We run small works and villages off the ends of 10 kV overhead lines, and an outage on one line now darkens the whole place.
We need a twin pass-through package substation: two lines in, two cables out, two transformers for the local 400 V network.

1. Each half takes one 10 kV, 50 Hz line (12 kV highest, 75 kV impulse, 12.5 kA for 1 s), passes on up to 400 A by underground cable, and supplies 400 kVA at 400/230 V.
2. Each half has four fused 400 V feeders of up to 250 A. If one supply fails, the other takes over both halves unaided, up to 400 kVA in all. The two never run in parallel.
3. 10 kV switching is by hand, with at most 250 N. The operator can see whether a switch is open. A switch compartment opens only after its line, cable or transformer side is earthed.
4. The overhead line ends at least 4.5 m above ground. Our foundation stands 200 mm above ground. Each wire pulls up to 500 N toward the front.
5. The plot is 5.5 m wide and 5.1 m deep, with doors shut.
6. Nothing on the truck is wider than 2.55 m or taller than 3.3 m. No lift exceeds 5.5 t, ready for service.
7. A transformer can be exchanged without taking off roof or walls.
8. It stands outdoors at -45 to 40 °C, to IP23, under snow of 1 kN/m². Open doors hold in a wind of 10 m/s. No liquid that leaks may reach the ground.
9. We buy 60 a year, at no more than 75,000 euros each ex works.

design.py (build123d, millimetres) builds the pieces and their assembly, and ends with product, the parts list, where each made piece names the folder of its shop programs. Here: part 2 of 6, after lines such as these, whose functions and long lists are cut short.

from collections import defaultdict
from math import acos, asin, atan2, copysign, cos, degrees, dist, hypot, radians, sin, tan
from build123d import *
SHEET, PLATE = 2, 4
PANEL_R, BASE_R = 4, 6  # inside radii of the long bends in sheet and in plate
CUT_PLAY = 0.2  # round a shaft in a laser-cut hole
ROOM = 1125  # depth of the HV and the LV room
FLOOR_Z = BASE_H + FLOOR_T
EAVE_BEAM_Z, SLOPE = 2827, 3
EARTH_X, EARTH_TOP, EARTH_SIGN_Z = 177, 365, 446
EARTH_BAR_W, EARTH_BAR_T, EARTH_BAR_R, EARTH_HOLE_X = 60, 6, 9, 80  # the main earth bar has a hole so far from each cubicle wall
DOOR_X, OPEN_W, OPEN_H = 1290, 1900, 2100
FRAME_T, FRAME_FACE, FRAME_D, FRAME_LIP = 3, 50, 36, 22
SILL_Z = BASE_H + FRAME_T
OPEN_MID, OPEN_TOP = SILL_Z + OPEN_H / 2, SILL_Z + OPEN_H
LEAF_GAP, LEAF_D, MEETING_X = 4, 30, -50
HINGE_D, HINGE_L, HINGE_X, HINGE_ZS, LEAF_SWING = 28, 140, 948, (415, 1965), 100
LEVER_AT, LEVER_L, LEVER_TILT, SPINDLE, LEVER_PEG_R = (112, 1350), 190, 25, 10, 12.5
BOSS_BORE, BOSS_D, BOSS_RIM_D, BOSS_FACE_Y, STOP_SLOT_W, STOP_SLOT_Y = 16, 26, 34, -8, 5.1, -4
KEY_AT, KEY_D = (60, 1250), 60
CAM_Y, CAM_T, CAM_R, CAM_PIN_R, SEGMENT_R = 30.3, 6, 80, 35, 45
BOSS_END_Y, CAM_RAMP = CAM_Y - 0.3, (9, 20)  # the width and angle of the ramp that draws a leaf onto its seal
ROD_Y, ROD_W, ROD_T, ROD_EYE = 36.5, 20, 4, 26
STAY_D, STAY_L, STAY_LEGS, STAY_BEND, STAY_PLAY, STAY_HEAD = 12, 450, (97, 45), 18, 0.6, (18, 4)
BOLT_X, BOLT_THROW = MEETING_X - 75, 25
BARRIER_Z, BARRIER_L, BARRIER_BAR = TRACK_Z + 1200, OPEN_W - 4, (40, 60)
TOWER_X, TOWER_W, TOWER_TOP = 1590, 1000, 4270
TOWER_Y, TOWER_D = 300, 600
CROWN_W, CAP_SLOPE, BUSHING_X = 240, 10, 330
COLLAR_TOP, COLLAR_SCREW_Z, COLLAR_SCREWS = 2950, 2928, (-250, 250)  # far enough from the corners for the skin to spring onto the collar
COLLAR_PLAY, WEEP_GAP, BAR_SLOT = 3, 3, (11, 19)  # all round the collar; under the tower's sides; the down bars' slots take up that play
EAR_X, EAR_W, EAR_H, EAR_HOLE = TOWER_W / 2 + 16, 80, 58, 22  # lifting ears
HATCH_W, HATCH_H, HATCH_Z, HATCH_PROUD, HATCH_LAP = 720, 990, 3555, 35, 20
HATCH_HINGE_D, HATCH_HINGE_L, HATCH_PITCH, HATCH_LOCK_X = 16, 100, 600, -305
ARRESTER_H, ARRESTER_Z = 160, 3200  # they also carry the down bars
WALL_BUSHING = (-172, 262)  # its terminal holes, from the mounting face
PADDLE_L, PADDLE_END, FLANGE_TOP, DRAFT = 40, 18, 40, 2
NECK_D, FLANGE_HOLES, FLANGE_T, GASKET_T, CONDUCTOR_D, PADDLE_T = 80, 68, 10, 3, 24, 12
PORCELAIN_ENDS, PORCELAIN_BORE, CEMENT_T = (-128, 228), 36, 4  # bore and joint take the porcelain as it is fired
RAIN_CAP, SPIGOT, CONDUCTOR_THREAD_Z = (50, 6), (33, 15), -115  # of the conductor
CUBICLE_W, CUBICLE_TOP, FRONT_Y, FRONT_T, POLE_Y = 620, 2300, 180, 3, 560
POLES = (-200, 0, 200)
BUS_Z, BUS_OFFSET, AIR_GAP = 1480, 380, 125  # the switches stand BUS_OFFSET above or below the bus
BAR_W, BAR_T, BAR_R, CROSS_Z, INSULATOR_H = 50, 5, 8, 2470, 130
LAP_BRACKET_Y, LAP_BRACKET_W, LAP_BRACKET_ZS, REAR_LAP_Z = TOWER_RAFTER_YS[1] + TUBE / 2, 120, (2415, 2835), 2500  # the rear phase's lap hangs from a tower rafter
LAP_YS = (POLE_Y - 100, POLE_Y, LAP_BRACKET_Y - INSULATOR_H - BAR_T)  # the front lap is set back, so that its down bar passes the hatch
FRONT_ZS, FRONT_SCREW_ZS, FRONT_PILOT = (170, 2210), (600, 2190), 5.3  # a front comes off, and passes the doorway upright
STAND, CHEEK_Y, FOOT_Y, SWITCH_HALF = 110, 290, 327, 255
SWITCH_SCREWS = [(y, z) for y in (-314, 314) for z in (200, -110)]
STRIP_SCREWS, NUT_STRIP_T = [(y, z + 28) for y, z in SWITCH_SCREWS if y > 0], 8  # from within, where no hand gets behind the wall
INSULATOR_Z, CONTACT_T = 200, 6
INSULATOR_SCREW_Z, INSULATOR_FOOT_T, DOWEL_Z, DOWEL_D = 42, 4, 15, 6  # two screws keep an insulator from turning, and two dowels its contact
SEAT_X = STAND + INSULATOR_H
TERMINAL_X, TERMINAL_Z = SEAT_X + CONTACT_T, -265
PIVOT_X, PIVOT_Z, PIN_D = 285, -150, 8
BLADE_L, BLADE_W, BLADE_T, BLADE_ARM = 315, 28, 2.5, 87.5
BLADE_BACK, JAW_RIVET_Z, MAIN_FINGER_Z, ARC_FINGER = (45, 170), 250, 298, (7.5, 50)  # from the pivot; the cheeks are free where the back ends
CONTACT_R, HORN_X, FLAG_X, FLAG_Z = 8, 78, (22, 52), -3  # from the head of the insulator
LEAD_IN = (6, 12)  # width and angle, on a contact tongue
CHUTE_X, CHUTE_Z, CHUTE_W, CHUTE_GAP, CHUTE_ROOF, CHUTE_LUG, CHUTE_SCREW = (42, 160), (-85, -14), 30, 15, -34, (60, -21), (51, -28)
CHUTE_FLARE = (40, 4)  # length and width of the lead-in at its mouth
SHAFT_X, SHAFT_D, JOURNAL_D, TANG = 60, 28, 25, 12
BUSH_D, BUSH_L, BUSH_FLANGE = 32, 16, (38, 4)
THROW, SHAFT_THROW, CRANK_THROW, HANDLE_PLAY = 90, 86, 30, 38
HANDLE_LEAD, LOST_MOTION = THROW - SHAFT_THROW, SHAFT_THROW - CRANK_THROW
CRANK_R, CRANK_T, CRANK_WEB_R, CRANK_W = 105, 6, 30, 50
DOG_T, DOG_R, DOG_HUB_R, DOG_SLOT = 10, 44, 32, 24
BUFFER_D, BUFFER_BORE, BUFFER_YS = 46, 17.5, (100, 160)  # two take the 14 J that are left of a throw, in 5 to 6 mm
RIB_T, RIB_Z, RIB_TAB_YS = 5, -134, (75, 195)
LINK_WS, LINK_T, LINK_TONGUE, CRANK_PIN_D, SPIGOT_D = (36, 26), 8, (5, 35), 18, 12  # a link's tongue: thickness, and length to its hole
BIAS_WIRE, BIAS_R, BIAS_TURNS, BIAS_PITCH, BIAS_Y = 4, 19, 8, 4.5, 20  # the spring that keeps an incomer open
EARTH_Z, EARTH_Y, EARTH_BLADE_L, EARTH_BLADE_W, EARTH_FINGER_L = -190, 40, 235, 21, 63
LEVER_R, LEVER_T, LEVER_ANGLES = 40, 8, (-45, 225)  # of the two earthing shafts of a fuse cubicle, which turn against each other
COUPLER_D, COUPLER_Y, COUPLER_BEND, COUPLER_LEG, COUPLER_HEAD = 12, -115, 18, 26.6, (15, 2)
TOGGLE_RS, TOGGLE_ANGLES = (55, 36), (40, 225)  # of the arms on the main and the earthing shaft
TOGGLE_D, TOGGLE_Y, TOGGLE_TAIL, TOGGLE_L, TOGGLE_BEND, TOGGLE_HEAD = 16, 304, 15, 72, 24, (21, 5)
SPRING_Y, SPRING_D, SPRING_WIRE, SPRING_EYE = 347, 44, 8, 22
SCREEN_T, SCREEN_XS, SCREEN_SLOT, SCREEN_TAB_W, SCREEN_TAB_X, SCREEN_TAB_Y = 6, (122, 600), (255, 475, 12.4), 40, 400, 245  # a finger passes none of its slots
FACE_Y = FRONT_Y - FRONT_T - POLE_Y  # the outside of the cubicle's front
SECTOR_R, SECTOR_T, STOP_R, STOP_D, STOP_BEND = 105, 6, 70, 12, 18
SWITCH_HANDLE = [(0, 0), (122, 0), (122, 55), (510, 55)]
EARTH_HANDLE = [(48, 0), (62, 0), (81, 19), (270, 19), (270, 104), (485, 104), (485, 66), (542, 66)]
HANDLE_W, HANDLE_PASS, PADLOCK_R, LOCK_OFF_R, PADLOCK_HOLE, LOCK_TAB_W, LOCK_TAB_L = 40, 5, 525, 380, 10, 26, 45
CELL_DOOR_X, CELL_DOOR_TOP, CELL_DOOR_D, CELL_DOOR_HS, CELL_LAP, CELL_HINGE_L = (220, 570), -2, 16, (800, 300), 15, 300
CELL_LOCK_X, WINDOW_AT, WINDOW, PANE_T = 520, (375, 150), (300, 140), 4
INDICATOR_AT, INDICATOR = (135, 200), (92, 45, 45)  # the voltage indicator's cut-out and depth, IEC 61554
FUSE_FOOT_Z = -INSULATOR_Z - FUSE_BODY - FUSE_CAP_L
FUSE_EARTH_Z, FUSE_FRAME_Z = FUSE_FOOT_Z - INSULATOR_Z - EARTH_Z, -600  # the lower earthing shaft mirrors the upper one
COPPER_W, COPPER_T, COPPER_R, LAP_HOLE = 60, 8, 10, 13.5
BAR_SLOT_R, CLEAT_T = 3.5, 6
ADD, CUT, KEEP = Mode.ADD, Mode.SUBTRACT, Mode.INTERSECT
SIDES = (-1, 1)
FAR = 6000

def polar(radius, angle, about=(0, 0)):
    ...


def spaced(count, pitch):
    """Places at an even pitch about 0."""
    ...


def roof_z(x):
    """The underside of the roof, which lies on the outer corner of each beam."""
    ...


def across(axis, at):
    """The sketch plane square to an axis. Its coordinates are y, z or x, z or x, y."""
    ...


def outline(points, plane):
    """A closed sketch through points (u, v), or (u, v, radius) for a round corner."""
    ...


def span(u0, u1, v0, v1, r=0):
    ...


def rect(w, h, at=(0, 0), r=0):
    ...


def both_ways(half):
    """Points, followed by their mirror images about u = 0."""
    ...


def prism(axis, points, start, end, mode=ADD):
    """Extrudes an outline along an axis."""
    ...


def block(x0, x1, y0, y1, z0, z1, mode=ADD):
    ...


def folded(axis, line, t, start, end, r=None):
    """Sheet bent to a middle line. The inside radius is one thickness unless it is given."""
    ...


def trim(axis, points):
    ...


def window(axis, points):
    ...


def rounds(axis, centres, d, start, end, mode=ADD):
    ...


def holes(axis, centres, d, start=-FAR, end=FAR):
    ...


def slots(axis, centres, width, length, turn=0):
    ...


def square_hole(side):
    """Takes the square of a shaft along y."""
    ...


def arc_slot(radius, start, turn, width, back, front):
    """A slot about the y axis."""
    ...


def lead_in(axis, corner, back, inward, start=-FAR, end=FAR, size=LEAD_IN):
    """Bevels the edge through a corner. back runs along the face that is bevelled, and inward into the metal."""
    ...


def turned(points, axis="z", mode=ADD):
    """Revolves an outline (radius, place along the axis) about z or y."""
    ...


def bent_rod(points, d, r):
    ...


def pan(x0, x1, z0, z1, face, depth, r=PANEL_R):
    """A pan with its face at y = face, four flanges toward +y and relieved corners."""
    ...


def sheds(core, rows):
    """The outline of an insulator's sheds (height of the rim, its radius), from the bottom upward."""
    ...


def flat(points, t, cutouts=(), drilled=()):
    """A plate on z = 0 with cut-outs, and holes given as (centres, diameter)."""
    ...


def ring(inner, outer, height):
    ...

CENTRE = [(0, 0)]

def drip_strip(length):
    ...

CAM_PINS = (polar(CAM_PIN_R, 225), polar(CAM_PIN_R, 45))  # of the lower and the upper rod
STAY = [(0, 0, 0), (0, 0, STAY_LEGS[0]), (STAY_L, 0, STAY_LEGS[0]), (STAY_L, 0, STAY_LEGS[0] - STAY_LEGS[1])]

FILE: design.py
def make_door_stay():
    """One leg stands in a tab of the sill. The other hangs through the leaf's rail, and its head meets the rail before the first can leave the tab."""
    (d, h), tip = STAY_HEAD, STAY[-1][2]
    with BuildPart() as part:
        bent_rod(STAY, STAY_D, STAY_BEND)
        rounds("z", [(STAY_L, 0)], d, tip, tip + h)
    return part.part


def hinge_knuckle(d, z0, z1):
    """A drop section, whose corner toward +x and +y is welded on."""
    prism("z", [(d / 2, d / 2), (-d / 2, d / 2, d / 2), (-d / 2, -d / 2, d / 2), (d / 2, -d / 2, d / 2)], z0, z1)


def hinge_pin(d, length):
    with BuildPart() as part:
        hinge_knuckle(d, -length / 2, 0)
        rounds("z", CENTRE, d / 2 - 0.1, 0, length / 3)
    return part.part


def hinge_socket(d, length):
    with BuildPart() as part:
        hinge_knuckle(d, 0, length / 2)
        holes("z", CENTRE, d / 2, 0, length / 3 + 2)
    return part.part


def make_hinge_pin():
    return hinge_pin(HINGE_D, HINGE_L)


def make_hinge_socket():
    return hinge_socket(HINGE_D, HINGE_L)


def make_lever_boss():
    bore, shank, rim = BOSS_BORE / 2, BOSS_D / 2, BOSS_RIM_D / 2
    with BuildPart() as part:
        turned([(bore, BOSS_FACE_Y), (rim - 1, BOSS_FACE_Y), (rim, BOSS_FACE_Y + 1), (rim, -FRAME_T), (shank, -FRAME_T), (shank, BOSS_END_Y - 1), (shank - 1, BOSS_END_Y), (bore, BOSS_END_Y)], "y")
        arc_slot(LEVER_PEG_R, LEVER_TILT, 90, STOP_SLOT_W, STOP_SLOT_Y, BOSS_FACE_Y)  # the lever's stops
    return part.part


def make_door_lever():
    with BuildPart() as part:
        bent_rod([(0, -14, 0), (0, -52, 0), (0, -52, -LEVER_L), (0, -24, -LEVER_L)], 16, 18)
        rounds("y", CENTRE, 32, -14, BOSS_FACE_Y - 0.1)
        rounds("y", [(0, LEVER_PEG_R)], STOP_SLOT_W - 0.1, -14, STOP_SLOT_Y - 0.5)
        rounds("y", CENTRE, BOSS_BORE - 0.1, -14, CAM_Y)
        prism("y", [polar(SPINDLE / 2 ** 0.5, 45 - LEVER_TILT + 90 * k) for k in range(4)], CAM_Y, CAM_Y + CAM_T - 0.5)
        holes("y", CENTRE, 6, CAM_Y - 12, FAR)
    return part.part


KEY_FROM_LEVER = (KEY_AT[0] - LEVER_AT[0], KEY_AT[1] - LEVER_AT[1])
TONGUE_X, TONGUE_W, RAMP_L = MEETING_X + 2 - LEVER_AT[0], 36, 50


def make_door_cam(bevelled=True):
    """Its tongue goes behind the passive leaf's lip, its pins throw the rods, and the key lock stands in its notch."""
    with BuildPart() as part:
        rounds("y", CENTRE, 2 * CAM_R, 0, CAM_T)
        prism("y", span(TONGUE_X, 0, -TONGUE_W / 2, TONGUE_W / 2, 3), 0, CAM_T)
        holes("y", [(TONGUE_X + RAMP_L, -TONGUE_W / 2)], 2 * CAM_RAMP[0] + 2)  # the bevel runs out here
        if bevelled:
            lead_in("x", (0, -TONGUE_W / 2), (0, 1), (1, 0), TONGUE_X, TONGUE_X + RAMP_L, CAM_RAMP)
        holes("y", [KEY_FROM_LEVER], 2 * SEGMENT_R + 1)
        holes("y", CAM_PINS, PIN_D + 0.1)
        square_hole(SPINDLE)
    return part.part


LOWER_ROD_L, UPPER_ROD_L = round(LEVER_AT[1] + CAM_PINS[0][1]) - SILL_Z - 3, OPEN_TOP - 3 - round(LEVER_AT[1] + CAM_PINS[1][1])


def locking_rod(length, bevelled=True):
    with BuildPart() as part:
        prism("y", both_ways([(ROD_W / 2, 0), (ROD_W / 2, length - 12), (ROD_W / 2 - 5, length, 2)]), 0, ROD_T)
        rounds("y", CENTRE, ROD_EYE, 0, ROD_T)
        holes("y", CENTRE, PIN_D + 0.2)
        if bevelled:
            lead_in("x", (0, length), (0, -1), (1, 0), size=CAM_RAMP)
    return part.part


def make_lower_locking_rod():
    return locking_rod(LOWER_ROD_L)


def make_upper_locking_rod():
    return locking_rod(UPPER_ROD_L)


def make_key_lock_case():
    inside = SHEET - FRAME_T
    with BuildPart() as part:
        turned([(9, -10), (KEY_D / 2, -10, 4), (KEY_D / 2, inside), (36, inside), (36, inside + 3), (22, inside + 3), (22, CAM_Y - 0.1), (9, CAM_Y - 0.1)], "y")
    return part.part


def make_key_lock_plug():
    """Its segment points along +x; half a turn brings the flat there."""
    with BuildPart() as part:
        turned([(0, -12), (11, -12), (11, -10.1), (8.95, -10.1), (8.95, CAM_Y), (SEGMENT_R, CAM_Y), (SEGMENT_R, CAM_Y + 5), (0, CAM_Y + 5)], "y")
        window("y", span(-60, -25, -60, 60))
        prism("y", rect(11, 2.5), -12, 5, CUT)
    return part.part


def make_shoot_bolt_case():
    """Stands on the leaf's skin; z = 0 is the edge of the opening."""
    with BuildPart() as part:
        prism("z", span(-14, 14, SHEET - FRAME_T, FRAME_D + 16, 3), -160, -45)
        holes("z", [(0, FRAME_D + 6.3)], 12.2)
        block(-4.2, 4.2, FRAME_D + 6, FAR, -104 - BOLT_THROW, -96, CUT)
    return part.part


def make_shoot_bolt():
    with BuildPart() as part:
        rounds("z", [(0, FRAME_D + 6.3)], 12, -130, -4)
        rounds("y", [(0, -100)], 8, FRAME_D + 6, FRAME_D + 36)
    return part.part


def make_barrier_hook():
    """Welded behind a jamb's lip."""
    with BuildPart() as part:
        folded("x", [(2, 70), (2, -2), (54, -2), (54, 45)], PLATE, -9, 9)
    return part.part


def make_barrier_bar():
    with BuildPart() as part:
        prism("x", rect(*BARRIER_BAR, (0, BARRIER_BAR[1] / 2)), -BARRIER_L / 2, BARRIER_L / 2)
    return part.part


# ---------------------------------------------------------------- tower
def cap_z(x):
    """The top of the tower's cap."""
    return TOWER_TOP - max(abs(x) - CROWN_W / 2, 0) * tan(radians(CAP_SLOPE))


BUSHING_SEATS = [Pos(s * BUSHING_X, TOWER_D / 2, cap_z(s * BUSHING_X)) * Rot(0, s * CAP_SLOPE, 0) for s in (-1, 0, 1)]


def cap_line(below, end):
    """Half the cap's section, so far below its top."""
    knee = (CROWN_W / 2 - below * tan(radians(CAP_SLOPE / 2)), TOWER_TOP - below)
    return [(end, knee[1] - (end - knee[0]) * tan(radians(CAP_SLOPE))), knee]


def roof_collar(side):
    """Half the upstand that the tower sleeves over: toward the ridge (-1) or the eave (1). It is welded to the roof from within."""
    inset = SHEET + COLLAR_PLAY + PLATE / 2
    x, y = side * (TOWER_W / 2 - inset), TOWER_D / 2 - inset
    foot = lambda u: (u, roof_z(TOWER_X + u) + SHEET / cos(radians(SLOPE)))
    with BuildPart() as part:
        folded("z", [(0, -y), (x, -y), (x, y), (0, y)], PLATE, EAVE_BEAM_Z, COLLAR_TOP)
        trim("y", [foot(-TOWER_W), foot(TOWER_W), (TOWER_W, FAR), (-TOWER_W, FAR)])
        holes("y", [(u, COLLAR_SCREW_Z) for u in COLLAR_SCREWS], 10)
    return part.part


def make_ridge_collar():
    return roof_collar(-1)


def make_eave_collar():
    return roof_collar(1)


def tower_half(eave, opening=None):
    """A face of the tower with half of each side. The face stands on the roof, over a rafter, and the roof falls toward the given sign of x"""
    x, (shoulder, knee) = (TOWER_W - SHEET) / 2, cap_line(PLATE, TOWER_W / 2)
    roof, toe = lambda u: roof_z(TOWER_X + eave * u) + SHEET / cos(radians(SLOPE)), TOWER_W / 2 - 10
    foot = [p for s in SIDES for p in [(s * toe, roof(s * toe)), *((s * u, roof(s * x) + WEEP_GAP) for u in (toe, TOWER_W))][::s]]
    with BuildPart() as part:
        folded("z", both_ways([(x, TOWER_D / 2), (x, SHEET / 2)]), SHEET, EAVE_BEAM_Z, shoulder[1])
        prism("y", both_ways([(TOWER_W / 2 - 2 * SHEET, shoulder[1]), cap_line(PLATE, TOWER_W / 2 - 2 * SHEET)[0], (*knee, PLATE)]), 0, SHEET)
        trim("y", [*foot, (TOWER_W, FAR), (-TOWER_W, FAR)])
        holes("y", [(u, COLLAR_SCREW_Z) for u in COLLAR_SCREWS], 14)
        if opening:
            window("y", opening)
    return part.part


HATCH = rect(HATCH_W - 2 * HATCH_LAP, HATCH_H - 2 * HATCH_LAP, (0, HATCH_Z), 10)


def make_left_tower_front():
    return tower_half(-1, HATCH)


def make_right_tower_front():
    return tower_half(1, HATCH)


def make_left_tower_back():
    return tower_half(1)


def make_right_tower_back():
    return tower_half(-1)


def make_tower_cap():
    """An ear for a shackle is folded up from either side."""
    (_, root), knee = cap_line(PLATE / 2, EAR_X)
    with BuildPart() as part:
        folded("y", both_ways([(EAR_X, root + EAR_H), (EAR_X, root), knee]), PLATE, (TOWER_D - EAR_W) / 2, (TOWER_D + EAR_W) / 2)
        folded("y", both_ways(cap_line(PLATE / 2, TOWER_W / 2 + 8)), PLATE, -8, TOWER_D + 8)
        for s in SIDES:
            holes("x", [(TOWER_D / 2, root + EAR_H - EAR_HOLE - PLATE)], EAR_HOLE, s * (EAR_X - PLATE), s * FAR)
        with Locations(*BUSHING_SEATS):
            Cylinder(NECK_D / 2 + 3, 20, mode=CUT)
            with Locations(*[(s * FLANGE_HOLES, 0) for s in SIDES]):
                Cylinder(4, 20, mode=CUT)
    return part.part


def make_tower_drip_strip():
    return drip_strip(TOWER_W - 60)


def make_tower_door_seal():
    return flat(rect(HATCH_W, HATCH_H, r=4), 6, [rect(HATCH_W - 30, HATCH_H - 30)])


HATCH_LOCKS = {"left": [HATCH_Z], "right": [HATCH_Z - HATCH_PITCH / 2, HATCH_Z + HATCH_PITCH / 2]}


def tower_door(hand):
    with BuildPart() as part:
        pan(-HATCH_W / 2, HATCH_W / 2, HATCH_Z - HATCH_H / 2, HATCH_Z + HATCH_H / 2, -HATCH_PROUD, HATCH_PROUD - 4)
        holes("y", [(HATCH_LOCK_X, z) for z in HATCH_LOCKS[hand]], 22.4)
    return part.part


def make_left_tower_door():
    return tower_door("left")


def make_right_tower_door():
    return tower_door("right")


def make_small_hinge_pin():
    return hinge_pin(HATCH_HINGE_D, HATCH_HINGE_L)


def make_small_hinge_socket():
    return hinge_socket(HATCH_HINGE_D, HATCH_HINGE_L)


def make_padlock_lug():
    with BuildPart() as part:
        prism("x", [(0, -25), (0, 25), (-70, 25, 12), (-70, -25, 12)], -PLATE, 0)
        holes("x", [(-53, 0)], 12)
    return part.part


def cam_lock_case(grip):
    """y = 0 is the face of the door, and grip the back of the sheet that the tongue goes behind."""
    with BuildPart() as part:
        turned([(7, -4), (11, -4, 1), (11, SHEET), (15, SHEET), (15, SHEET + 3), (11, SHEET + 3), (11, grip), (7, grip)], "y")
    return part.part


def cam_lock_tongue(grip):
    with BuildPart() as part:
        turned([(0, -6), (9, -6), (9, -4.1), (6.95, -4.1), (6.95, grip + 1), (0, grip + 1)], "y")
        prism("y", rect(8, 8), -12, -6)
        prism("y", span(-48, 10, -10, 10, 5), grip + 0.1, grip + 4)
        lead_in("x", (grip + 0.1, -10), (0, 1), (1, 0), end=-15, size=CAM_RAMP)
    return part.part


def make_tower_lock_case():
    return cam_lock_case(HATCH_PROUD + SHEET)


def make_tower_lock_tongue():
    return cam_lock_tongue(HATCH_PROUD + SHEET)


DOWN_BAR_TOPS = [(seat * Pos(0, 0, WALL_BUSHING[0])).position for seat in BUSHING_SEATS]
DOWN_BAR_Y = (TOWER_D - PADDLE_T - BAR_T) / 2


def make_tower_bracket():
    half = TOWER_W / 2 - SHEET
    with BuildPart() as part:
        folded("x", [(35, -40), (PLATE / 2, -40), (PLATE / 2, 40), (35, 40)], PLATE, -half, half)
        holes("y", [(top.X, 0) for top in DOWN_BAR_TOPS], 10)
    return part.part


def make_wall_bushing_porcelain():
    neck, bore, (foot, head) = NECK_D / 2, PORCELAIN_BORE / 2, PORCELAIN_ENDS
    ribs = [p for z in (-110, -80, -50) for p in ((neck - 9, z - 15, 5), (neck + 1, z, 6))]
    with BuildPart() as part:
        turned([(bore, foot), (neck - 9, foot), *ribs[1:], (neck - 9, -32, 5), (neck, -20, 5), (neck, FLANGE_TOP), (neck + 9, FLANGE_TOP), (neck + 9, 50, 4), (neck, 56, 4),
                *sheds(neck, ((78, 80), (115, 78), (152, 72), (189, 62))), (neck - 6, 222, 3), (neck - 12, head, 3), (bore, head)])
    return part.part


FLANGE_RIM = [(105, 0, 16), (0, 68, 52), (-105, 0, 16), (0, -68, 52)]
FLANGE_SCREWS, FLANGE_SCREW_HOLE = [(s * FLANGE_HOLES, 0) for s in SIDES], 9
FLANGE_BORE = NECK_D + 2 * CEMENT_T


def flange_outline(z0, z1):
    prism("z", FLANGE_RIM, z0, z1)
    holes("z", FLANGE_SCREWS, FLANGE_SCREW_HOLE)


def flange_casting(stock=0):
    hub, top = FLANGE_BORE / 2 + 8, GASKET_T + FLANGE_T
    extrude(outline(FLANGE_RIM, across("z", GASKET_T - stock)), amount=FLANGE_T + stock, taper=DRAFT)
    turned([(0, GASKET_T), (hub + 4, GASKET_T), (hub + 4, top), (hub, top, 3), (hub - 1, FLANGE_TOP, 1.5), (0, FLANGE_TOP)])


def make_wall_bushing_flange():
    with BuildPart() as part:
        flange_casting()
        holes("z", FLANGE_SCREWS, FLANGE_SCREW_HOLE)
        holes("z", CENTRE, FLANGE_BORE)
    return part.part


def make_wall_bushing_gasket():
    with BuildPart() as part:
        flange_outline(0, GASKET_T)
        holes("z", CENTRE, NECK_D + 4)
    return part.part


def make_wall_bushing_cement():
    return ring(NECK_D / 2, FLANGE_BORE / 2, FLANGE_TOP - GASKET_T)


def make_wall_bushing_seal():
    return ring(SPIGOT[0] / 2, RAIN_CAP[0] / 2, GASKET_T)


def conductor_line():
    """Its turned outline, from the foot upward."""
    low, high, r, seat = WALL_BUSHING[0] - PADDLE_END, WALL_BUSHING[1] + PADDLE_END, CONDUCTOR_D / 2, PORCELAIN_ENDS[1] + GASKET_T
    (cap, thick), (spigot, deep) = RAIN_CAP, SPIGOT
    return [(r, low), (r, seat - deep), (spigot / 2, seat - deep), (spigot / 2, seat), (cap / 2, seat), (cap / 2, seat + thick), (r, seat + thick), (r, high)]


def make_wall_bushing_conductor():
    """Its cap sheds the rain and presses a seal onto the porcelain. The spring washer of the nut below lets it grow."""
    line = conductor_line()
    (r, low), (_, high) = line[0], line[-1]
    with BuildPart() as part:
        turned([(0, low), *line, (0, high)])
        for s in SIDES:
            block(-r, r, s * PADDLE_T / 2, s * r, low, low + PADDLE_L, CUT)
            block(-r, r, s * PADDLE_T / 2, s * r, high - PADDLE_L, high, CUT)
        holes("y", [(0, z) for z in WALL_BUSHING], 10)
    return part.part


def ribbed_body(height, core, rib, count):
    """With a hole M10 in its head."""
    pitch = (height - 30) / count
    ribs = [p for k in range(count) for p in ((core, 15 + pitch * k + 3), (rib, 15 + pitch * (k + 0.5) - 2), (rib, 15 + pitch * (k + 0.5) + 2), (core, 12 + pitch * (k + 1)))]
    turned([(0, 0), (core, 0), *ribs, (core, height - 2), (core - 2, height), (5, height), (5, height - 25), (0, height - 25)])


def ribbed_post(*sizes):
    """On a stud M10."""
    with BuildPart() as part:
        ribbed_body(*sizes)
        rounds("z", CENTRE, 10, -12, 0)
    return part.part


def make_post_insulator():
    return ribbed_post(INSULATOR_H, 26, 34, 4)


INSULATOR_SCREWS = [(s * INSULATOR_SCREW_Z, 0) for s in SIDES]


def make_contact_insulator():
    """The two screws M8 of its flange and the two dowels in its head are drawn in one with it"""
    with BuildPart() as part:
        ribbed_body(INSULATOR_H, 26, 32, 5)
        prism("z", rect(2 * INSULATOR_SCREW_Z + 22, 56, r=20), 0, INSULATOR_FOOT_T)
        fitted_screws(INSULATOR_SCREWS, 8, -8, INSULATOR_FOOT_T)
        rounds("z", [(s * DOWEL_Z, 0) for s in SIDES], DOWEL_D - 0.04, INSULATOR_H, INSULATOR_H + CONTACT_T - 0.5)
    return part.part


def make_sensing_insulator():
    return make_contact_insulator()


def make_surge_arrester():
    return ribbed_post(ARRESTER_H, 30, 50, 5)


def down_bar(phase):
    """From a tower bushing to the lap of its phase, with its origin in the upper slot. The rear one ends plumb, and the others in a level foot."""
    drop, (w, length), plumb = DOWN_BAR_TOPS[phase].Z, BAR_SLOT, phase == 2
    shift = LAP_YS[phase] - (BAR_T / 2 + TOWER_Y + DOWN_BAR_Y if plumb else POLE_Y)
    foot, hole = CROSS_Z + BAR_T - drop, POLE_Y + shift - TOWER_Y - DOWN_BAR_Y
    crank = [(0, 2760 - drop), (shift, CROSS_Z + 70 - drop)] if shift else []
    with BuildPart() as part:
        folded("x", [(0, 16), *crank, (shift, foot), *[(hole - BAR_W / 2, foot)] * (not plumb)], BAR_T, -BAR_W / 2, BAR_W / 2, BAR_R)
        slots("y", [(0, 0), (0, ARRESTER_Z - drop)], w, length, 90)
        if plumb:
            slots("y", [(0, REAR_LAP_Z - drop)], w, length)
        else:
            slots("z", [(0, hole)], w, length)
    return part.part


def make_front_down_bar():
    return down_bar(0)


def make_middle_down_bar():
    return down_bar(1)


def make_rear_down_bar():
    return down_bar(2)


# ---------------------------------------------------------------- load-break switch
CRANK_ANGLE = -CRANK_THROW - degrees(acos((STAND - PLATE - BUFFER_D / 2 - SHAFT_X) / CRANK_R))
CRANK_PIN = polar(CRANK_R, CRANK_ANGLE, (SHAFT_X, 0))
BLADE_PIN = (PIVOT_X, PIVOT_Z + BLADE_ARM)
CRANK_HALF = POLES[2] + LINK_T - LINK_TONGUE[0] / 2 + 0.5  # inside its arms
TOGGLE_PINS = [polar(r, angle, (SHAFT_X, z)) for r, angle, z in zip(TOGGLE_RS, TOGGLE_ANGLES, (0, EARTH_Z))]
LEVER_PINS = [polar(LEVER_R, angle, (SHAFT_X, z)) for angle, z in zip(LEVER_ANGLES, (EARTH_Z, FUSE_EARTH_Z))]
SPRING_L = round(dist(*TOGGLE_PINS) + TOGGLE_D + SPRING_WIRE)  # to the middle of the wire in both hooks
STOP_PINS = (polar(STOP_R, 45, (SHAFT_X, 0)), polar(STOP_R, -45, (SHAFT_X, EARTH_Z)))
SECTOR_Y = FACE_Y - 1  # the back of a handle's sector
SHAFT_ENDS, FUSE_SHAFT_ENDS = (SECTOR_Y - SECTOR_T + 0.5, TOGGLE_Y + 17), (-CHEEK_Y - 8, CHEEK_Y + 8)
SHOULDER_Y, JOURNAL_PLAY = CHEEK_Y - BUSH_L - 0.3, 0.08
DOWELS = [(0, s * DOWEL_Z) for s in SIDES]


def frame_section(fused):
    h = PLATE / 2
    cheek = lambda x: [(x, h - CHEEK_Y), (STAND - h, h - CHEEK_Y), (STAND - h, CHEEK_Y - h), (x, CHEEK_Y - h)]
    folded("z", [(h, -FOOT_Y), *cheek(h), (h, FOOT_Y)], PLATE, -SWITCH_HALF, SWITCH_HALF)
    if fused:  # the earth lead passes under the narrow cheeks
        knee = FUSE_FRAME_Z + 2 * PLATE
        folded("z", cheek(STAND - 40), PLATE, knee, -SWITCH_HALF)
        folded("z", cheek(20), PLATE, knee, FUSE_EARTH_Z + 60)
        folded("y", [(STAND - h, knee + PLATE), (STAND - h, FUSE_FRAME_Z + h), (STAND - 40, FUSE_FRAME_Z + h)], PLATE, 3 * PLATE - CHEEK_Y, CHEEK_Y - 3 * PLATE)


def switch_frame(fused):
    posts = [(y, z) for y in POLES for z in (INSULATOR_Z, -INSULATOR_Z, *[FUSE_FOOT_Z] * fused)]
    with BuildPart() as part:
        frame_section(fused)
        for z in (0, EARTH_Z, *[FUSE_EARTH_Z] * fused):  # keyholes: a shaft goes in from the back, and lines up its bushes while their retaining compound sets
            window("y", span(-1, SHAFT_X, z - JOURNAL_D / 2 - 0.2, z + JOURNAL_D / 2 + 0.2))
            holes("y", [(SHAFT_X, z)], BUSH_D + CUT_PLAY)
        for s in SIDES:
            window("x", rect(SCREEN_TAB_W + 0.4, SCREEN_T + 0.4, (s * SCREEN_TAB_Y, SCREEN_T / 2)))
        holes("y", [CRANK_PIN], CRANK_PIN_D + 6)  # lets the crank pin and its riveting set in
        for y in POLES:
            window("x", span(y - 15, y + 15, -124, -64, 4))  # for the link
            for s, z in ((1, EARTH_Z), *[(-1, FUSE_EARTH_Z)] * fused):
                window("x", span(y + s * EARTH_Y - 8, y + s * EARTH_Y + 8, z - s * (EARTH_BLADE_L + 5), z + s * 22, 4))
        if fused:
            window("x", span(POLES[0] + EARTH_Y, COUPLER_Y + COUPLER_D, EARTH_Z - LEVER_R, EARTH_Z + LEVER_R, 4))  # for the upper lever
        else:
            holes("x", [(BIAS_Y, -BIAS_R)], BIAS_WIRE + 0.5)
        holes("x", [(y, z + s * INSULATOR_SCREW_Z) for y, z in posts for s in SIDES] + SWITCH_SCREWS, 8)
        holes("x", STRIP_SCREWS, 9)
    return part.part


def make_switch_frame():
    return switch_frame(False)


def make_fuse_switch_frame():
    """Goes on down to the lower fuse clips and their earthing shaft."""
    return switch_frame(True)


def make_frame_rib():
    """Stiffens the web where the buffers land as the switch opens. Its two tabs catch them as it shuts."""
    x, web, half, (inner, outer) = round(CRANK_PIN[0] - (BUFFER_D + RIB_T) / 2, 1), STAND - PLATE, CHEEK_Y - PLATE, RIB_TAB_YS
    with BuildPart() as part:
        prism("z", [(v, u) for u, v in both_ways([(half, 20), (half, web - 8), (half - 8, web)])], RIB_Z - RIB_T / 2, RIB_Z + RIB_T / 2)
        for s in SIDES:
            folded("y", [(web, RIB_Z), (x, RIB_Z), (x, RIB_Z + 52)], RIB_T, s * inner, s * outer)
    return part.part


def shaft(tip, tail):
    r, body = (JOURNAL_D - JOURNAL_PLAY) / 2, SHAFT_D / 2
    turned([(0, tip), (r - 0.5, tip), (r, tip + 0.5), (r, -SHOULDER_Y), (body, -SHOULDER_Y), (body, SHOULDER_Y), (r, SHOULDER_Y), (r, tail - 0.5), (r - 0.5, tail), (0, tail)], "y")


def make_switch_shaft():
    """The tang at its front end lies along x, as the hole for the toggle arm does."""
    tip, body = SHAFT_ENDS[0], SHAFT_D / 2
    with BuildPart() as part:
        shaft(*SHAFT_ENDS)
        for s in SIDES:
            block(-body, body, tip, SECTOR_Y, s * TANG / 2, s * body, CUT)
        holes("y", CENTRE, 8, tip, tip + 16)
        holes("y", CENTRE, 6.8, tip, tip + 21)
        holes("x", [(TOGGLE_Y, 0)], TOGGLE_D + 0.1)
    return part.part


def make_fuse_earthing_shaft():
    with BuildPart() as part:
        shaft(*FUSE_SHAFT_ENDS)
    return part.part


def make_earthing_lever():
    with BuildPart() as part:
        prism("y", [(v, u, r) for u, v, r in both_ways([(28, -23, 22), (11, LEVER_R + 14, 12)])], -LEVER_T / 2, LEVER_T / 2)
        holes("y", CENTRE, SHAFT_D + 0.2)
        holes("y", [(LEVER_R, 0)], COUPLER_D + 0.2)
    return part.part


def coupler_line(tail=0):
    return [(x, COUPLER_Y + s * y, z) for (x, z), s in zip(LEVER_PINS, SIDES) for y in (0, COUPLER_LEG + tail)[::s]]


def make_earthing_coupler():
    """A Z between the two levers. Its ends are peened over behind them, on a shim that leaves it free to turn."""
    (d, h), points = COUPLER_HEAD, coupler_line()
    with BuildPart() as part:
        bent_rod(points, COUPLER_D, COUPLER_BEND)
        for (x, y, z), s in zip(points[::3], SIDES):
            rounds("y", [(x, z)], d, *sorted((y, y + s * h)))
    return part.part


def make_shaft_bush():
    seat, (flange, t) = BUSH_D / 2, BUSH_FLANGE
    with BuildPart() as part:
        turned([(JOURNAL_D / 2, -BUSH_L), (seat, -BUSH_L), (seat, 0), (flange / 2, 0), (flange / 2, t), (JOURNAL_D / 2, t)])
    return part.part


def make_switch_crank():
    """Rides loose on the main shaft. At either end of the throw the spring presses the dog against it, and it against its buffers."""
    y, web, end = CRANK_HALF + CRANK_T / 2, -CRANK_WEB_R - CRANK_T / 2, CRANK_R + 18
    with BuildPart() as part:
        folded("z", [(end, -y), (web, -y), (web, y), (end, y)], CRANK_T, -CRANK_W / 2, CRANK_W / 2, 8)
        trim("y", [(v, u, *r) for u, v, *r in both_ways([(CRANK_W / 2, 2 * web), (CRANK_W / 2, 10, 30), (16, end, 16)])])
        window("x", rect(DOG_T + 0.4, DOG_SLOT))
        holes("y", CENTRE, SHAFT_D + 0.25)
        holes("y", [(CRANK_R, 0)], SPIGOT_D + 0.1)
        holes("y", [(CRANK_R, 0)], CRANK_PIN_D + 0.25, -FAR, 0)
    return part.part


def make_drive_dog():
    """Drawn as its crank is, with the switch shut. Its hub runs in the slot of the web, and either shoulder meets an edge of the web squarely."""
    h, reach = CRANK_W / 2, 2 * DOG_R
    root = polar(h, 90 - LOST_MOTION)
    with BuildPart() as part:
        rounds("y", CENTRE, 2 * DOG_R, -DOG_T / 2, DOG_T / 2)
        window("y", [(0, -h), (-reach, -h), (-reach, reach), polar(reach, 180 - LOST_MOTION, root), root])
        rounds("y", CENTRE, 2 * DOG_HUB_R, -DOG_T / 2, DOG_T / 2)
        holes("y", CENTRE, SHAFT_D + 0.2)
    return part.part


def make_crank_buffer():
    """One sits between each two links."""
    return ring(BUFFER_BORE / 2, BUFFER_D / 2, BUFFER_YS[1] - BUFFER_YS[0])


BIAS_LEG = CRANK_ANGLE - degrees(asin((BIAS_R + (CRANK_PIN_D + BIAS_WIRE) / 2) / CRANK_R))  # the way of the leg that lies behind the crank pin
BIAS_WRAP = 360 * BIAS_TURNS + (180 - BIAS_LEG) % 360
BIAS_LEGS, BIAS_END_Y = (STAND + 6 - SHAFT_X, CRANK_R + 10), BIAS_Y + BIAS_PITCH * BIAS_WRAP / 360
BIAS_ROOTS = [(polar(BIAS_R, -90), BIAS_Y, 0), (polar(BIAS_R, BIAS_LEG + 90), BIAS_END_Y, BIAS_LEG)]
BIAS_TIPS = [(x, y, z) for (root, y, way), length in zip(BIAS_ROOTS, BIAS_LEGS) for x, z in [polar(length, way, root)]]


def make_bias_spring():
    """An incomer's blades hang, and weigh 2.2 N m toward shut. Until the dog strikes, or if the toggle spring breaks, this holds the crank open with 3.5."""
    with BuildPart() as part:
        turned(span(BIAS_R - BIAS_WIRE / 2, BIAS_R + BIAS_WIRE / 2 + 0.1, BIAS_Y - BIAS_PITCH / 2, BIAS_END_Y + BIAS_PITCH / 2), "y")
        for ((x, z), y, _), tip in zip(BIAS_ROOTS, BIAS_TIPS):
            leg = Vector(tip) - Vector(x, y, z)
            with BuildSketch(Plane((x, y, z), z_dir=leg)):
                Circle(BIAS_WIRE / 2)
            extrude(amount=leg.length)
    return part.part


def crank_pin(end):
    """Carries all three links. end: the outline of its spigot beyond the crank's rear arm."""
    r, front = CRANK_PIN_D / 2, -CRANK_HALF - CRANK_T - 4
    with BuildPart() as part:
        turned([(0, front), (r - 1, front), (r, front + 1), (r, CRANK_HALF - 0.5), (r - 0.5, CRANK_HALF), (SPIGOT_D / 2, CRANK_HALF), *[(u, CRANK_HALF + CRANK_T + v) for u, v in end]], "y")
    return part.part


RIVET_HEAD = (18, 4)  # of the crank pin


def make_crank_pin():
    d, h = RIVET_HEAD
    return crank_pin([(SPIGOT_D / 2, 0), (d / 2, 0), (d / 2, h), (0, h)])


LINK_L = dist(CRANK_PIN, BLADE_PIN)


def make_insulating_link(rebated=True):
    """Stout enough to push a stuck blade without buckling, and thinned where it enters the blade."""
    (big, small), (t, reach) = (w / 2 for w in LINK_WS), LINK_TONGUE
    with BuildPart() as part:
        prism("y", [(v, u, r) for u, v, r in both_ways([(big, -big, big - 2), (small, LINK_L + small, small - 1)])], t / 2 - LINK_T, t / 2)
        if rebated:
            window("z", span(LINK_L - reach, FAR, -FAR, -t / 2))
        holes("y", CENTRE, CRANK_PIN_D + 0.2)
        holes("y", [(LINK_L, 0)], PIN_D + 0.2)
    return part.part

def knife(z0, z1, back, width):
    """A U whose cheeks grip a contact tongue; its back lies toward +x (1) or -x (-1)."""
    y, edge = (CONTACT_T + BLADE_T) / 2, -back * BLADE_W / 2
    x = edge + back * (width + y)
    folded("z", [(edge, -y), (x, -y), (x, y), (edge, y)], BLADE_T, z0, z1, CONTACT_T / 2)


FINGER_EDGE = BLADE_W / 2 - 1


def make_switch_blade():
    """Disc springs press its free cheeks onto both tongues. Each cheek ends in a main finger and a long, light arcing finger."""
    (foot, head), (w, length), edge = BLADE_BACK, ARC_FINGER, FINGER_EDGE
    slit = w - BLADE_W / 2
    with BuildPart() as part:
        knife(-15, BLADE_L, 1, BLADE_W)
        window("y", span(edge, BLADE_W, -15, foot))
        window("y", [(edge, head), (BLADE_W, head), (BLADE_W, BLADE_L), (slit, BLADE_L), (slit, BLADE_L - length, 1), (slit + BLADE_T, BLADE_L - length, 1), (slit + BLADE_T, MAIN_FINGER_Z, 2), (edge, MAIN_FINGER_Z, 4)])
        holes("y", [(0, z) for z in (0, BLADE_ARM, JAW_RIVET_Z)], PIN_D + 0.1)
    return part.part


def make_earthing_blade():
    """Its cheeks end as two spring fingers, each set 0.9 closer than it sits on the flag: 80 N. A fault current draws them together."""
    with BuildPart() as part:
        knife(-EARTH_BLADE_L, -5, -1, EARTH_BLADE_W)
        for free in ((-EARTH_BLADE_L, EARTH_FINGER_L - EARTH_BLADE_L), (-SHAFT_D / 2 - 2, 0)):
            window("y", span(-BLADE_W, BLADE_W - EARTH_BLADE_W - FINGER_EDGE, *free))
        holes("y", CENTRE, SHAFT_D)
    return part.part


TONGUE_END, TONGUE_ZS, HORN_Z = PIVOT_X - SEAT_X + FINGER_EDGE + LEAD_IN[0], (-70, -30), -48


def make_fixed_contact(bevelled=True):
    """Its origin is the head of its insulator. The blade may run 17 past its place; it leaves the tongue first and the horn last. The lug carries the chute."""
    h, bend, (foot, top), (lug_end, lug_top), edge = CONTACT_T / 2, CONTACT_R + CONTACT_T, TONGUE_ZS, CHUTE_LUG, DOWEL_Z + 9
    with BuildPart() as part:
        folded("z", [(CHUTE_X[0], 0), (h, 0), (h, 42)], CONTACT_T, foot, top, CONTACT_R)
        prism("y", [(CHUTE_X[0], foot), (TONGUE_END, foot, 2), (TONGUE_END, HORN_Z), (HORN_X, HORN_Z, 2), (HORN_X, CHUTE_ROOF, 2), (lug_end, CHUTE_ROOF), (lug_end, lug_top), (CHUTE_X[0], lug_top)], -h, h)
        prism("x", [(bend, top), (42, top), (42, edge, 8), (-22, edge, 8), (-22, -edge, 8), (bend, -edge, 3)], 0, CONTACT_T)
        holes("x", CENTRE, 11)
        holes("x", DOWELS, DOWEL_D)
        holes("y", [CHUTE_SCREW], 5)
        for s in SIDES * bevelled:
            lead_in("z", (HORN_X, s * h), (-1, 0), (0, -s))
            lead_in("z", (TONGUE_END, s * h), (-1, 0), (0, -s), end=HORN_Z)
    return part.part


def make_hinge_contact(bevelled=True):
    """A tongue for the blade, a flag for the earthing blade, and a terminal for the site's cable lug with its through bolt M12."""
    h, (x, z), terminal = CONTACT_T / 2, (PIVOT_X - SEAT_X, PIVOT_Z + INSULATOR_Z), TERMINAL_Z + INSULATOR_Z
    (root, end), bend = FLAG_X, CONTACT_R + h
    with BuildPart() as part:
        folded("z", [(root, 0), (h, 0), (h, EARTH_Y), (root, EARTH_Y)], CONTACT_T, z - 20, z + 20, CONTACT_R)
        prism("y", [(root, z - 20), (x + 13, z - 13, 12), (x + 13, z + 13, 12), (root, z + 20)], -h, h)
        prism("y", [(root, z + 20), (root, FLAG_Z, 4), (end, FLAG_Z, 6), (end, z + 20, 6)], EARTH_Y - h, EARTH_Y + h)
        prism("x", [(bend, z - 20), (bend, DOWEL_Z + 9, 3), (-20, DOWEL_Z + 9, 8), (-20, terminal - 20, 8), (20, terminal - 20, 8), (20, -35, 8), (EARTH_Y - bend, -15, 8), (EARTH_Y - bend, z - 20)], 0, CONTACT_T)
        holes("x", CENTRE, 11)
        holes("x", DOWELS, DOWEL_D)
        holes("x", [(0, terminal)], LAP_HOLE)
        holes("y", [(x, z)], PIN_D + 0.1, -h, h)
        for s in SIDES * bevelled:
            lead_in("x", (EARTH_Y + s * h, FLAG_Z), (0, 1), (-s, 0), root, end)
    return part.part


def make_arc_chute():
    """Sits astride the fixed contact's lug, with its roof on the horn. Its cheeks give off the gas that quenches the arc."""
    seat, gap = CONTACT_T / 2 + 0.05, CHUTE_GAP / 2
    with BuildPart() as part:
        prism("z", span(*CHUTE_X, -CHUTE_W / 2, CHUTE_W / 2), *CHUTE_Z)
        prism("x", span(-seat, seat, -FAR, CHUTE_LUG[1] + seat, seat), 0, CHUTE_LUG[0], CUT)
        prism("z", [(v, u) for u, v in both_ways([(gap, 0), (gap, CHUTE_X[1] - CHUTE_FLARE[0]), (gap + CHUTE_FLARE[1], CHUTE_X[1])])], -FAR, CHUTE_ROOF, CUT)
        holes("y", [CHUTE_SCREW], 5.5)
    return part.part


def toggle_path(radius):
    return [(-TOGGLE_TAIL, 0, 0), (radius, 0, 0), (radius, TOGGLE_L, 0)]


def toggle_arm(radius):
    """Its upset end keeps the spring's hook on."""
    d, h = TOGGLE_HEAD
    with BuildPart() as part:
        bent_rod(toggle_path(radius), TOGGLE_D, TOGGLE_BEND)
        rounds("y", [(radius, 0)], d, TOGGLE_L - h, TOGGLE_L)
    return part.part


def make_main_toggle_arm():
    return toggle_arm(TOGGLE_RS[0])


def make_earthing_toggle_arm():
    return toggle_arm(TOGGLE_RS[1])


def make_toggle_spring():
    """Hooked from arm to arm behind both shafts, so that each passes a dead centre. The cross holes are the eyes of its hooks."""
    eye = (SPRING_WIRE + SPRING_EYE) / 2
    with BuildPart() as part:
        turned(span(SPRING_D / 2 - SPRING_WIRE, SPRING_D / 2, 0, SPRING_L))
        holes("y", [(0, eye), (0, SPRING_L - eye)], SPRING_EYE)
    return part.part


def sector(turn, tang_angle, free):
    """Its rim turns only through the notch of its fellow, and the ends of its slot are the stops. The tang turns in it by the free angle."""
    bore, half = JOURNAL_D + CUT_PLAY, 90 - free / 2
    rounds("y", CENTRE, 2 * SECTOR_R, -SECTOR_T, 0)
    holes("y", [polar(-EARTH_Z, 90 + turn)], 2 * SECTOR_R + 2)
    holes("y", CENTRE, bore)
    for land in (tang_angle + free / 2 + s * 90 for s in SIDES):
        apex = polar((TANG + CUT_PLAY) / 2 / sin(radians(half)), land)
        prism("y", [apex, polar(bore / 2, land - half, apex), polar(bore, land - 45), polar(bore, land + 45), polar(bore / 2, land + half, apex)], -SECTOR_T, 0)
    arc_slot(STOP_R, turn - 45 - THROW, THROW, STOP_D + 0.4, 0, -SECTOR_T)


def handle_arm(line):
    h, w, length = SECTOR_T / 2, HANDLE_W / 2, line[-1][0]
    with BuildPart() as part:
        folded("z", [(r, -h - off) for r, off in line], SECTOR_T, -w, w, 8)
        trim("y", [(0, -w), (length, -w, 15), (length, w, 15), (0, w)])
    return part.part


def make_switch_handle():
    """In one with its sector. Upright, it is padlocked OFF to a tab of the front, or to the earthing handle."""
    arm = handle_arm(SWITCH_HANDLE)
    with BuildPart() as part:
        add(arm)
        sector(THROW, TOGGLE_ANGLES[0] - HANDLE_LEAD, HANDLE_PLAY)
        holes("y", [(LOCK_OFF_R, 0), (PADLOCK_R + EARTH_Z, 0)], PADLOCK_HOLE)
    return part.part


def make_earthing_handle():
    """In one with its sector. Level, it bars the cubicle's door. Upright, its horn stands against the open door, so the earth stays on until the door is shut."""
    (root, _), _, (_, off) = EARTH_HANDLE[:3]
    horn, reach = CELL_DOOR_TOP - EARTH_Z - 2, SHAFT_X + CELL_DOOR_D + 2 - CELL_DOOR_X[0]
    arm = handle_arm(EARTH_HANDLE)
    with BuildPart() as part:
        sector(0, TOGGLE_ANGLES[1], 0)
        window("y", span(root, 2 * SECTOR_R, -HANDLE_W / 2, HANDLE_W / 2))
        add(arm)
        for s in SIDES:  # slits let the arm rise out of the sector
            window("y", span(root, 2 * SECTOR_R, s * HANDLE_W / 2, s * (HANDLE_W / 2 + SECTOR_T), SECTOR_T / 2))
        prism("y", [(horn, 0), (horn - HANDLE_W, 0), (horn - HANDLE_W, reach, 6), (horn, reach, 6)], -off - SECTOR_T, -off)
        holes("y", [(PADLOCK_R, 0)], PADLOCK_HOLE)
    return part.part


EARTH_BAR_Y = ROOM - SHEET - EARTH_BAR_W / 2


def make_bus_screen():
    """Parts the bus and the fixed contacts from the room behind the door. Two tabs are glued into the switch frame, a third lies in the front, and its rear edge on the earth bar."""
    (near, far), (first, last, slot), h, r = SCREEN_XS, SCREEN_SLOT, SCREEN_TAB_W / 2, BAR_SLOT_R
    front, rear, wing, root = FRONT_Y - POLE_Y + r, ROOM - POLE_Y - 2 * EARTH_BAR_W, TOGGLE_Y + TOGGLE_L + 6, STAND - 25
    side_tab = lambda y: [(near, y + h, r), (root, y + h, r), (root, y - h, r), (near, y - h, r)]
    front_tab = [(SCREEN_TAB_X + u, *p) for u, *p in both_ways([(-h, front, r), (-h, FACE_Y - 4, r)])]
    ledge = [(CUBICLE_MID + u, *p) for u, *p in both_ways([(CUBICLE_MID - near, rear, r), (CUBICLE_MID - near, ROOM - SHEET - 1 - POLE_Y, r)])]
    edge = [(near, front, r), *front_tab, (far, front, r), (far, rear, r), *ledge, (1, rear, r), (1, wing, r), (near, wing, r), *side_tab(SCREEN_TAB_Y), *side_tab(-SCREEN_TAB_Y)]
    return flat(edge, SCREEN_T, [span(first, last, y - slot / 2, y + slot / 2, r) for y in POLES])


STOP_BOW = [(x, y, z) for (x, z), way in zip(STOP_PINS, (1, -1)) for y in (-SECTOR_T - 0.5, 42)[::way]]


def make_stop_bow():
    """Welded behind a cubicle's front; its two ends stand through it, in the slots of the handles' sectors."""
    with BuildPart() as part:
        bent_rod(STOP_BOW, STOP_D, STOP_BEND)
    return part.part


# ---------------------------------------------------------------- HV cubicles, bars and fuses
CUBICLE_MID = (CUBICLE_W - SHEET) / 2  # from the face of a wall
BAR_OFF_CENTRE = CUBICLE_MID - TERMINAL_X - BAR_T / 2
FLANGE_SCREW_X = 16


def wall_channel():
    front, rear = FRONT_Y + SHEET / 2, ROOM - 1.5 * SHEET
    folded("z", [(28, front), (0, front), (0, rear), (28, rear)], SHEET, FLOOR_Z, CUBICLE_TOP, PANEL_R)


def cubicle_wall(bus_notch):
    switches, bar = BUS_OFFSET + SWITCH_HALF + 15, BUS_Z - BUS_OFFSET
    with BuildPart() as part:
        wall_channel()
        block(FLANGE_SCREW_X, FAR, 0, POLE_Y, BUS_Z - switches, BUS_Z + switches, CUT)  # lets a switch pass with its screen
        window("x", span(EARTH_BAR_Y - EARTH_BAR_W / 2, ROOM, bar - EARTH_BAR_T - 1, bar + 1))
        holes("x", [(POLE_Y + y, BUS_Z + s * (z - BUS_OFFSET)) for y, z in SWITCH_SCREWS for s in SIDES], 10)
        holes("y", [(FLANGE_SCREW_X, z) for z in FRONT_SCREW_ZS], FRONT_PILOT, 0, POLE_Y)
        if bus_notch:
            window("x", span(0, POLE_Y + POLES[2] + BAR_W / 2 + AIR_GAP, BUS_Z - AIR_GAP, BUS_Z + AIR_GAP, 20))
        else:
            holes("x", [(POLE_Y + y, BUS_Z + BUS_OFFSET - z) for y, z in STRIP_SCREWS], 10)
    return part.part


def make_cubicle_wall():
    return cubicle_wall(True)


def make_cubicle_end_wall():
    return cubicle_wall(False)


def make_nut_strip():
    (y, top), (_, foot) = STRIP_SCREWS
    with BuildPart() as part:
        block(-SHEET - NUT_STRIP_T, -SHEET, y - 15, y + 15, foot - 15, top + 15)
        holes("x", STRIP_SCREWS, 8)
    return part.part


EARTH_BAR_ZS = (BUS_Z - BUS_OFFSET - EARTH_BAR_T / 2, BUS_Z + BUS_OFFSET - SCREEN_T - EARTH_BAR_T / 2)
EARTH_BAR = [(EARTH_X - DOOR_X, FLOOR_Z), (EARTH_X - DOOR_X, EARTH_BAR_ZS[0]), *[(CUBICLE_W / 2 + 40, z) for z in EARTH_BAR_ZS], (1.5 * CUBICLE_W - 35, EARTH_BAR_ZS[1])]
EARTH_HOLES = [(bay * CUBICLE_W + s * (CUBICLE_MID - EARTH_HOLE_X), EARTH_BAR_ZS[bay > 0]) for bay in (-1, 0, 1) for s in SIDES]


def make_earth_bar():
    """Rises from the floor behind the earth terminal and runs through all three cubicles. It takes the earthing switches, the arresters and the screens of the site's cables."""
    with BuildPart() as part:
        folded("y", EARTH_BAR, EARTH_BAR_T, -EARTH_BAR_W / 2, EARTH_BAR_W / 2, EARTH_BAR_R)
        holes("z", [(x, 0) for x, _ in EARTH_HOLES], 10)
    return part.part


def padlock_tab(edge, hole, off):
    """Folded out from a notch in an edge of the front, and back behind a handle that stands off so far."""
    (x, z), w, h = hole, LOCK_TAB_W / 2, FRONT_T / 2
    inward, y = copysign(1, x - edge), SECTOR_Y - FACE_Y - off + HANDLE_PASS + h
    root = x - inward * min(abs(x - edge), LOCK_TAB_L)
    window("y", span(edge, root + inward * 3 * FRONT_T, z - w - FRONT_T, z + w + FRONT_T))
    folded("z", [(root + inward * 4 * FRONT_T, h), (root + inward * h, h), (root + inward * h, y), (x + inward * w, y)], FRONT_T, z - w, z + w)
    holes("y", [hole], PADLOCK_HOLE, end=-FRONT_T)


def cubicle_front(up, door_h):
    """Drawn as its switch is: upright (1) or on its head (-1). Neighbours meet on the middle of a wall's flange, under the washers of its screws."""
    level, joint = lambda z: up * (z - BUS_Z) + BUS_OFFSET, up * FLANGE_SCREW_X - SHEET / 2
    with BuildPart() as part:
        block(joint + 0.5, joint + CUBICLE_W - 0.5, 0, FRONT_T, *map(level, FRONT_ZS))
        window("y", span(CELL_DOOR_X[0] + CELL_LAP, CELL_DOOR_X[1] - CELL_LAP, CELL_DOOR_TOP - door_h + CELL_LAP, CELL_DOOR_TOP - CELL_LAP, 8))
        window("y", rect(*WINDOW, WINDOW_AT, 15))
        window("y", rect(SCREEN_TAB_W + 0.6, SCREEN_T + 0.6, (SCREEN_TAB_X, SCREEN_T / 2)))
        holes("y", [(SHAFT_X, 0), (SHAFT_X, EARTH_Z)], JOURNAL_D + 2)
        holes("y", STOP_PINS, STOP_D + 0.4)
        holes("y", [(joint + x, level(z)) for x in (0, CUBICLE_W) for z in FRONT_SCREW_ZS], 8)
        padlock_tab(joint + 0.5, (SHAFT_X, LOCK_OFF_R), SWITCH_HANDLE[-1][1])
        if up < 0:  # an incomer's earthing handle stays padlocked until the indicator shows the line dead
            padlock_tab(joint + CUBICLE_W - 0.5, (SHAFT_X + PADLOCK_R, EARTH_Z), EARTH_HANDLE[-1][1])
            window("y", rect(INDICATOR[0] + 0.4, INDICATOR[1] + 0.4, INDICATOR_AT))
    return part.part


def make_feeder_front():
    return cubicle_front(1, CELL_DOOR_HS[0])


def make_incomer_front():
    return cubicle_front(-1, CELL_DOOR_HS[1])


def make_voltage_indicator():
    """Its three lamps flash while the line is live."""
    w, h, depth = INDICATOR
    with BuildPart() as part:
        prism("y", rect(w + 4, h + 3, r=2), -6, 0)
        prism("y", rect(w - 0.2, h - 0.2), 0, depth)
        prism("z", both_ways([(w / 2 + 0.8, FRONT_T + 0.1), (w / 2 - 0.5, 13)]), -8, 8)  # sprung barbs behind the front
        rounds("y", [(x, 0) for x in spaced(3, 26)], 10, -8, 0)
    return part.part
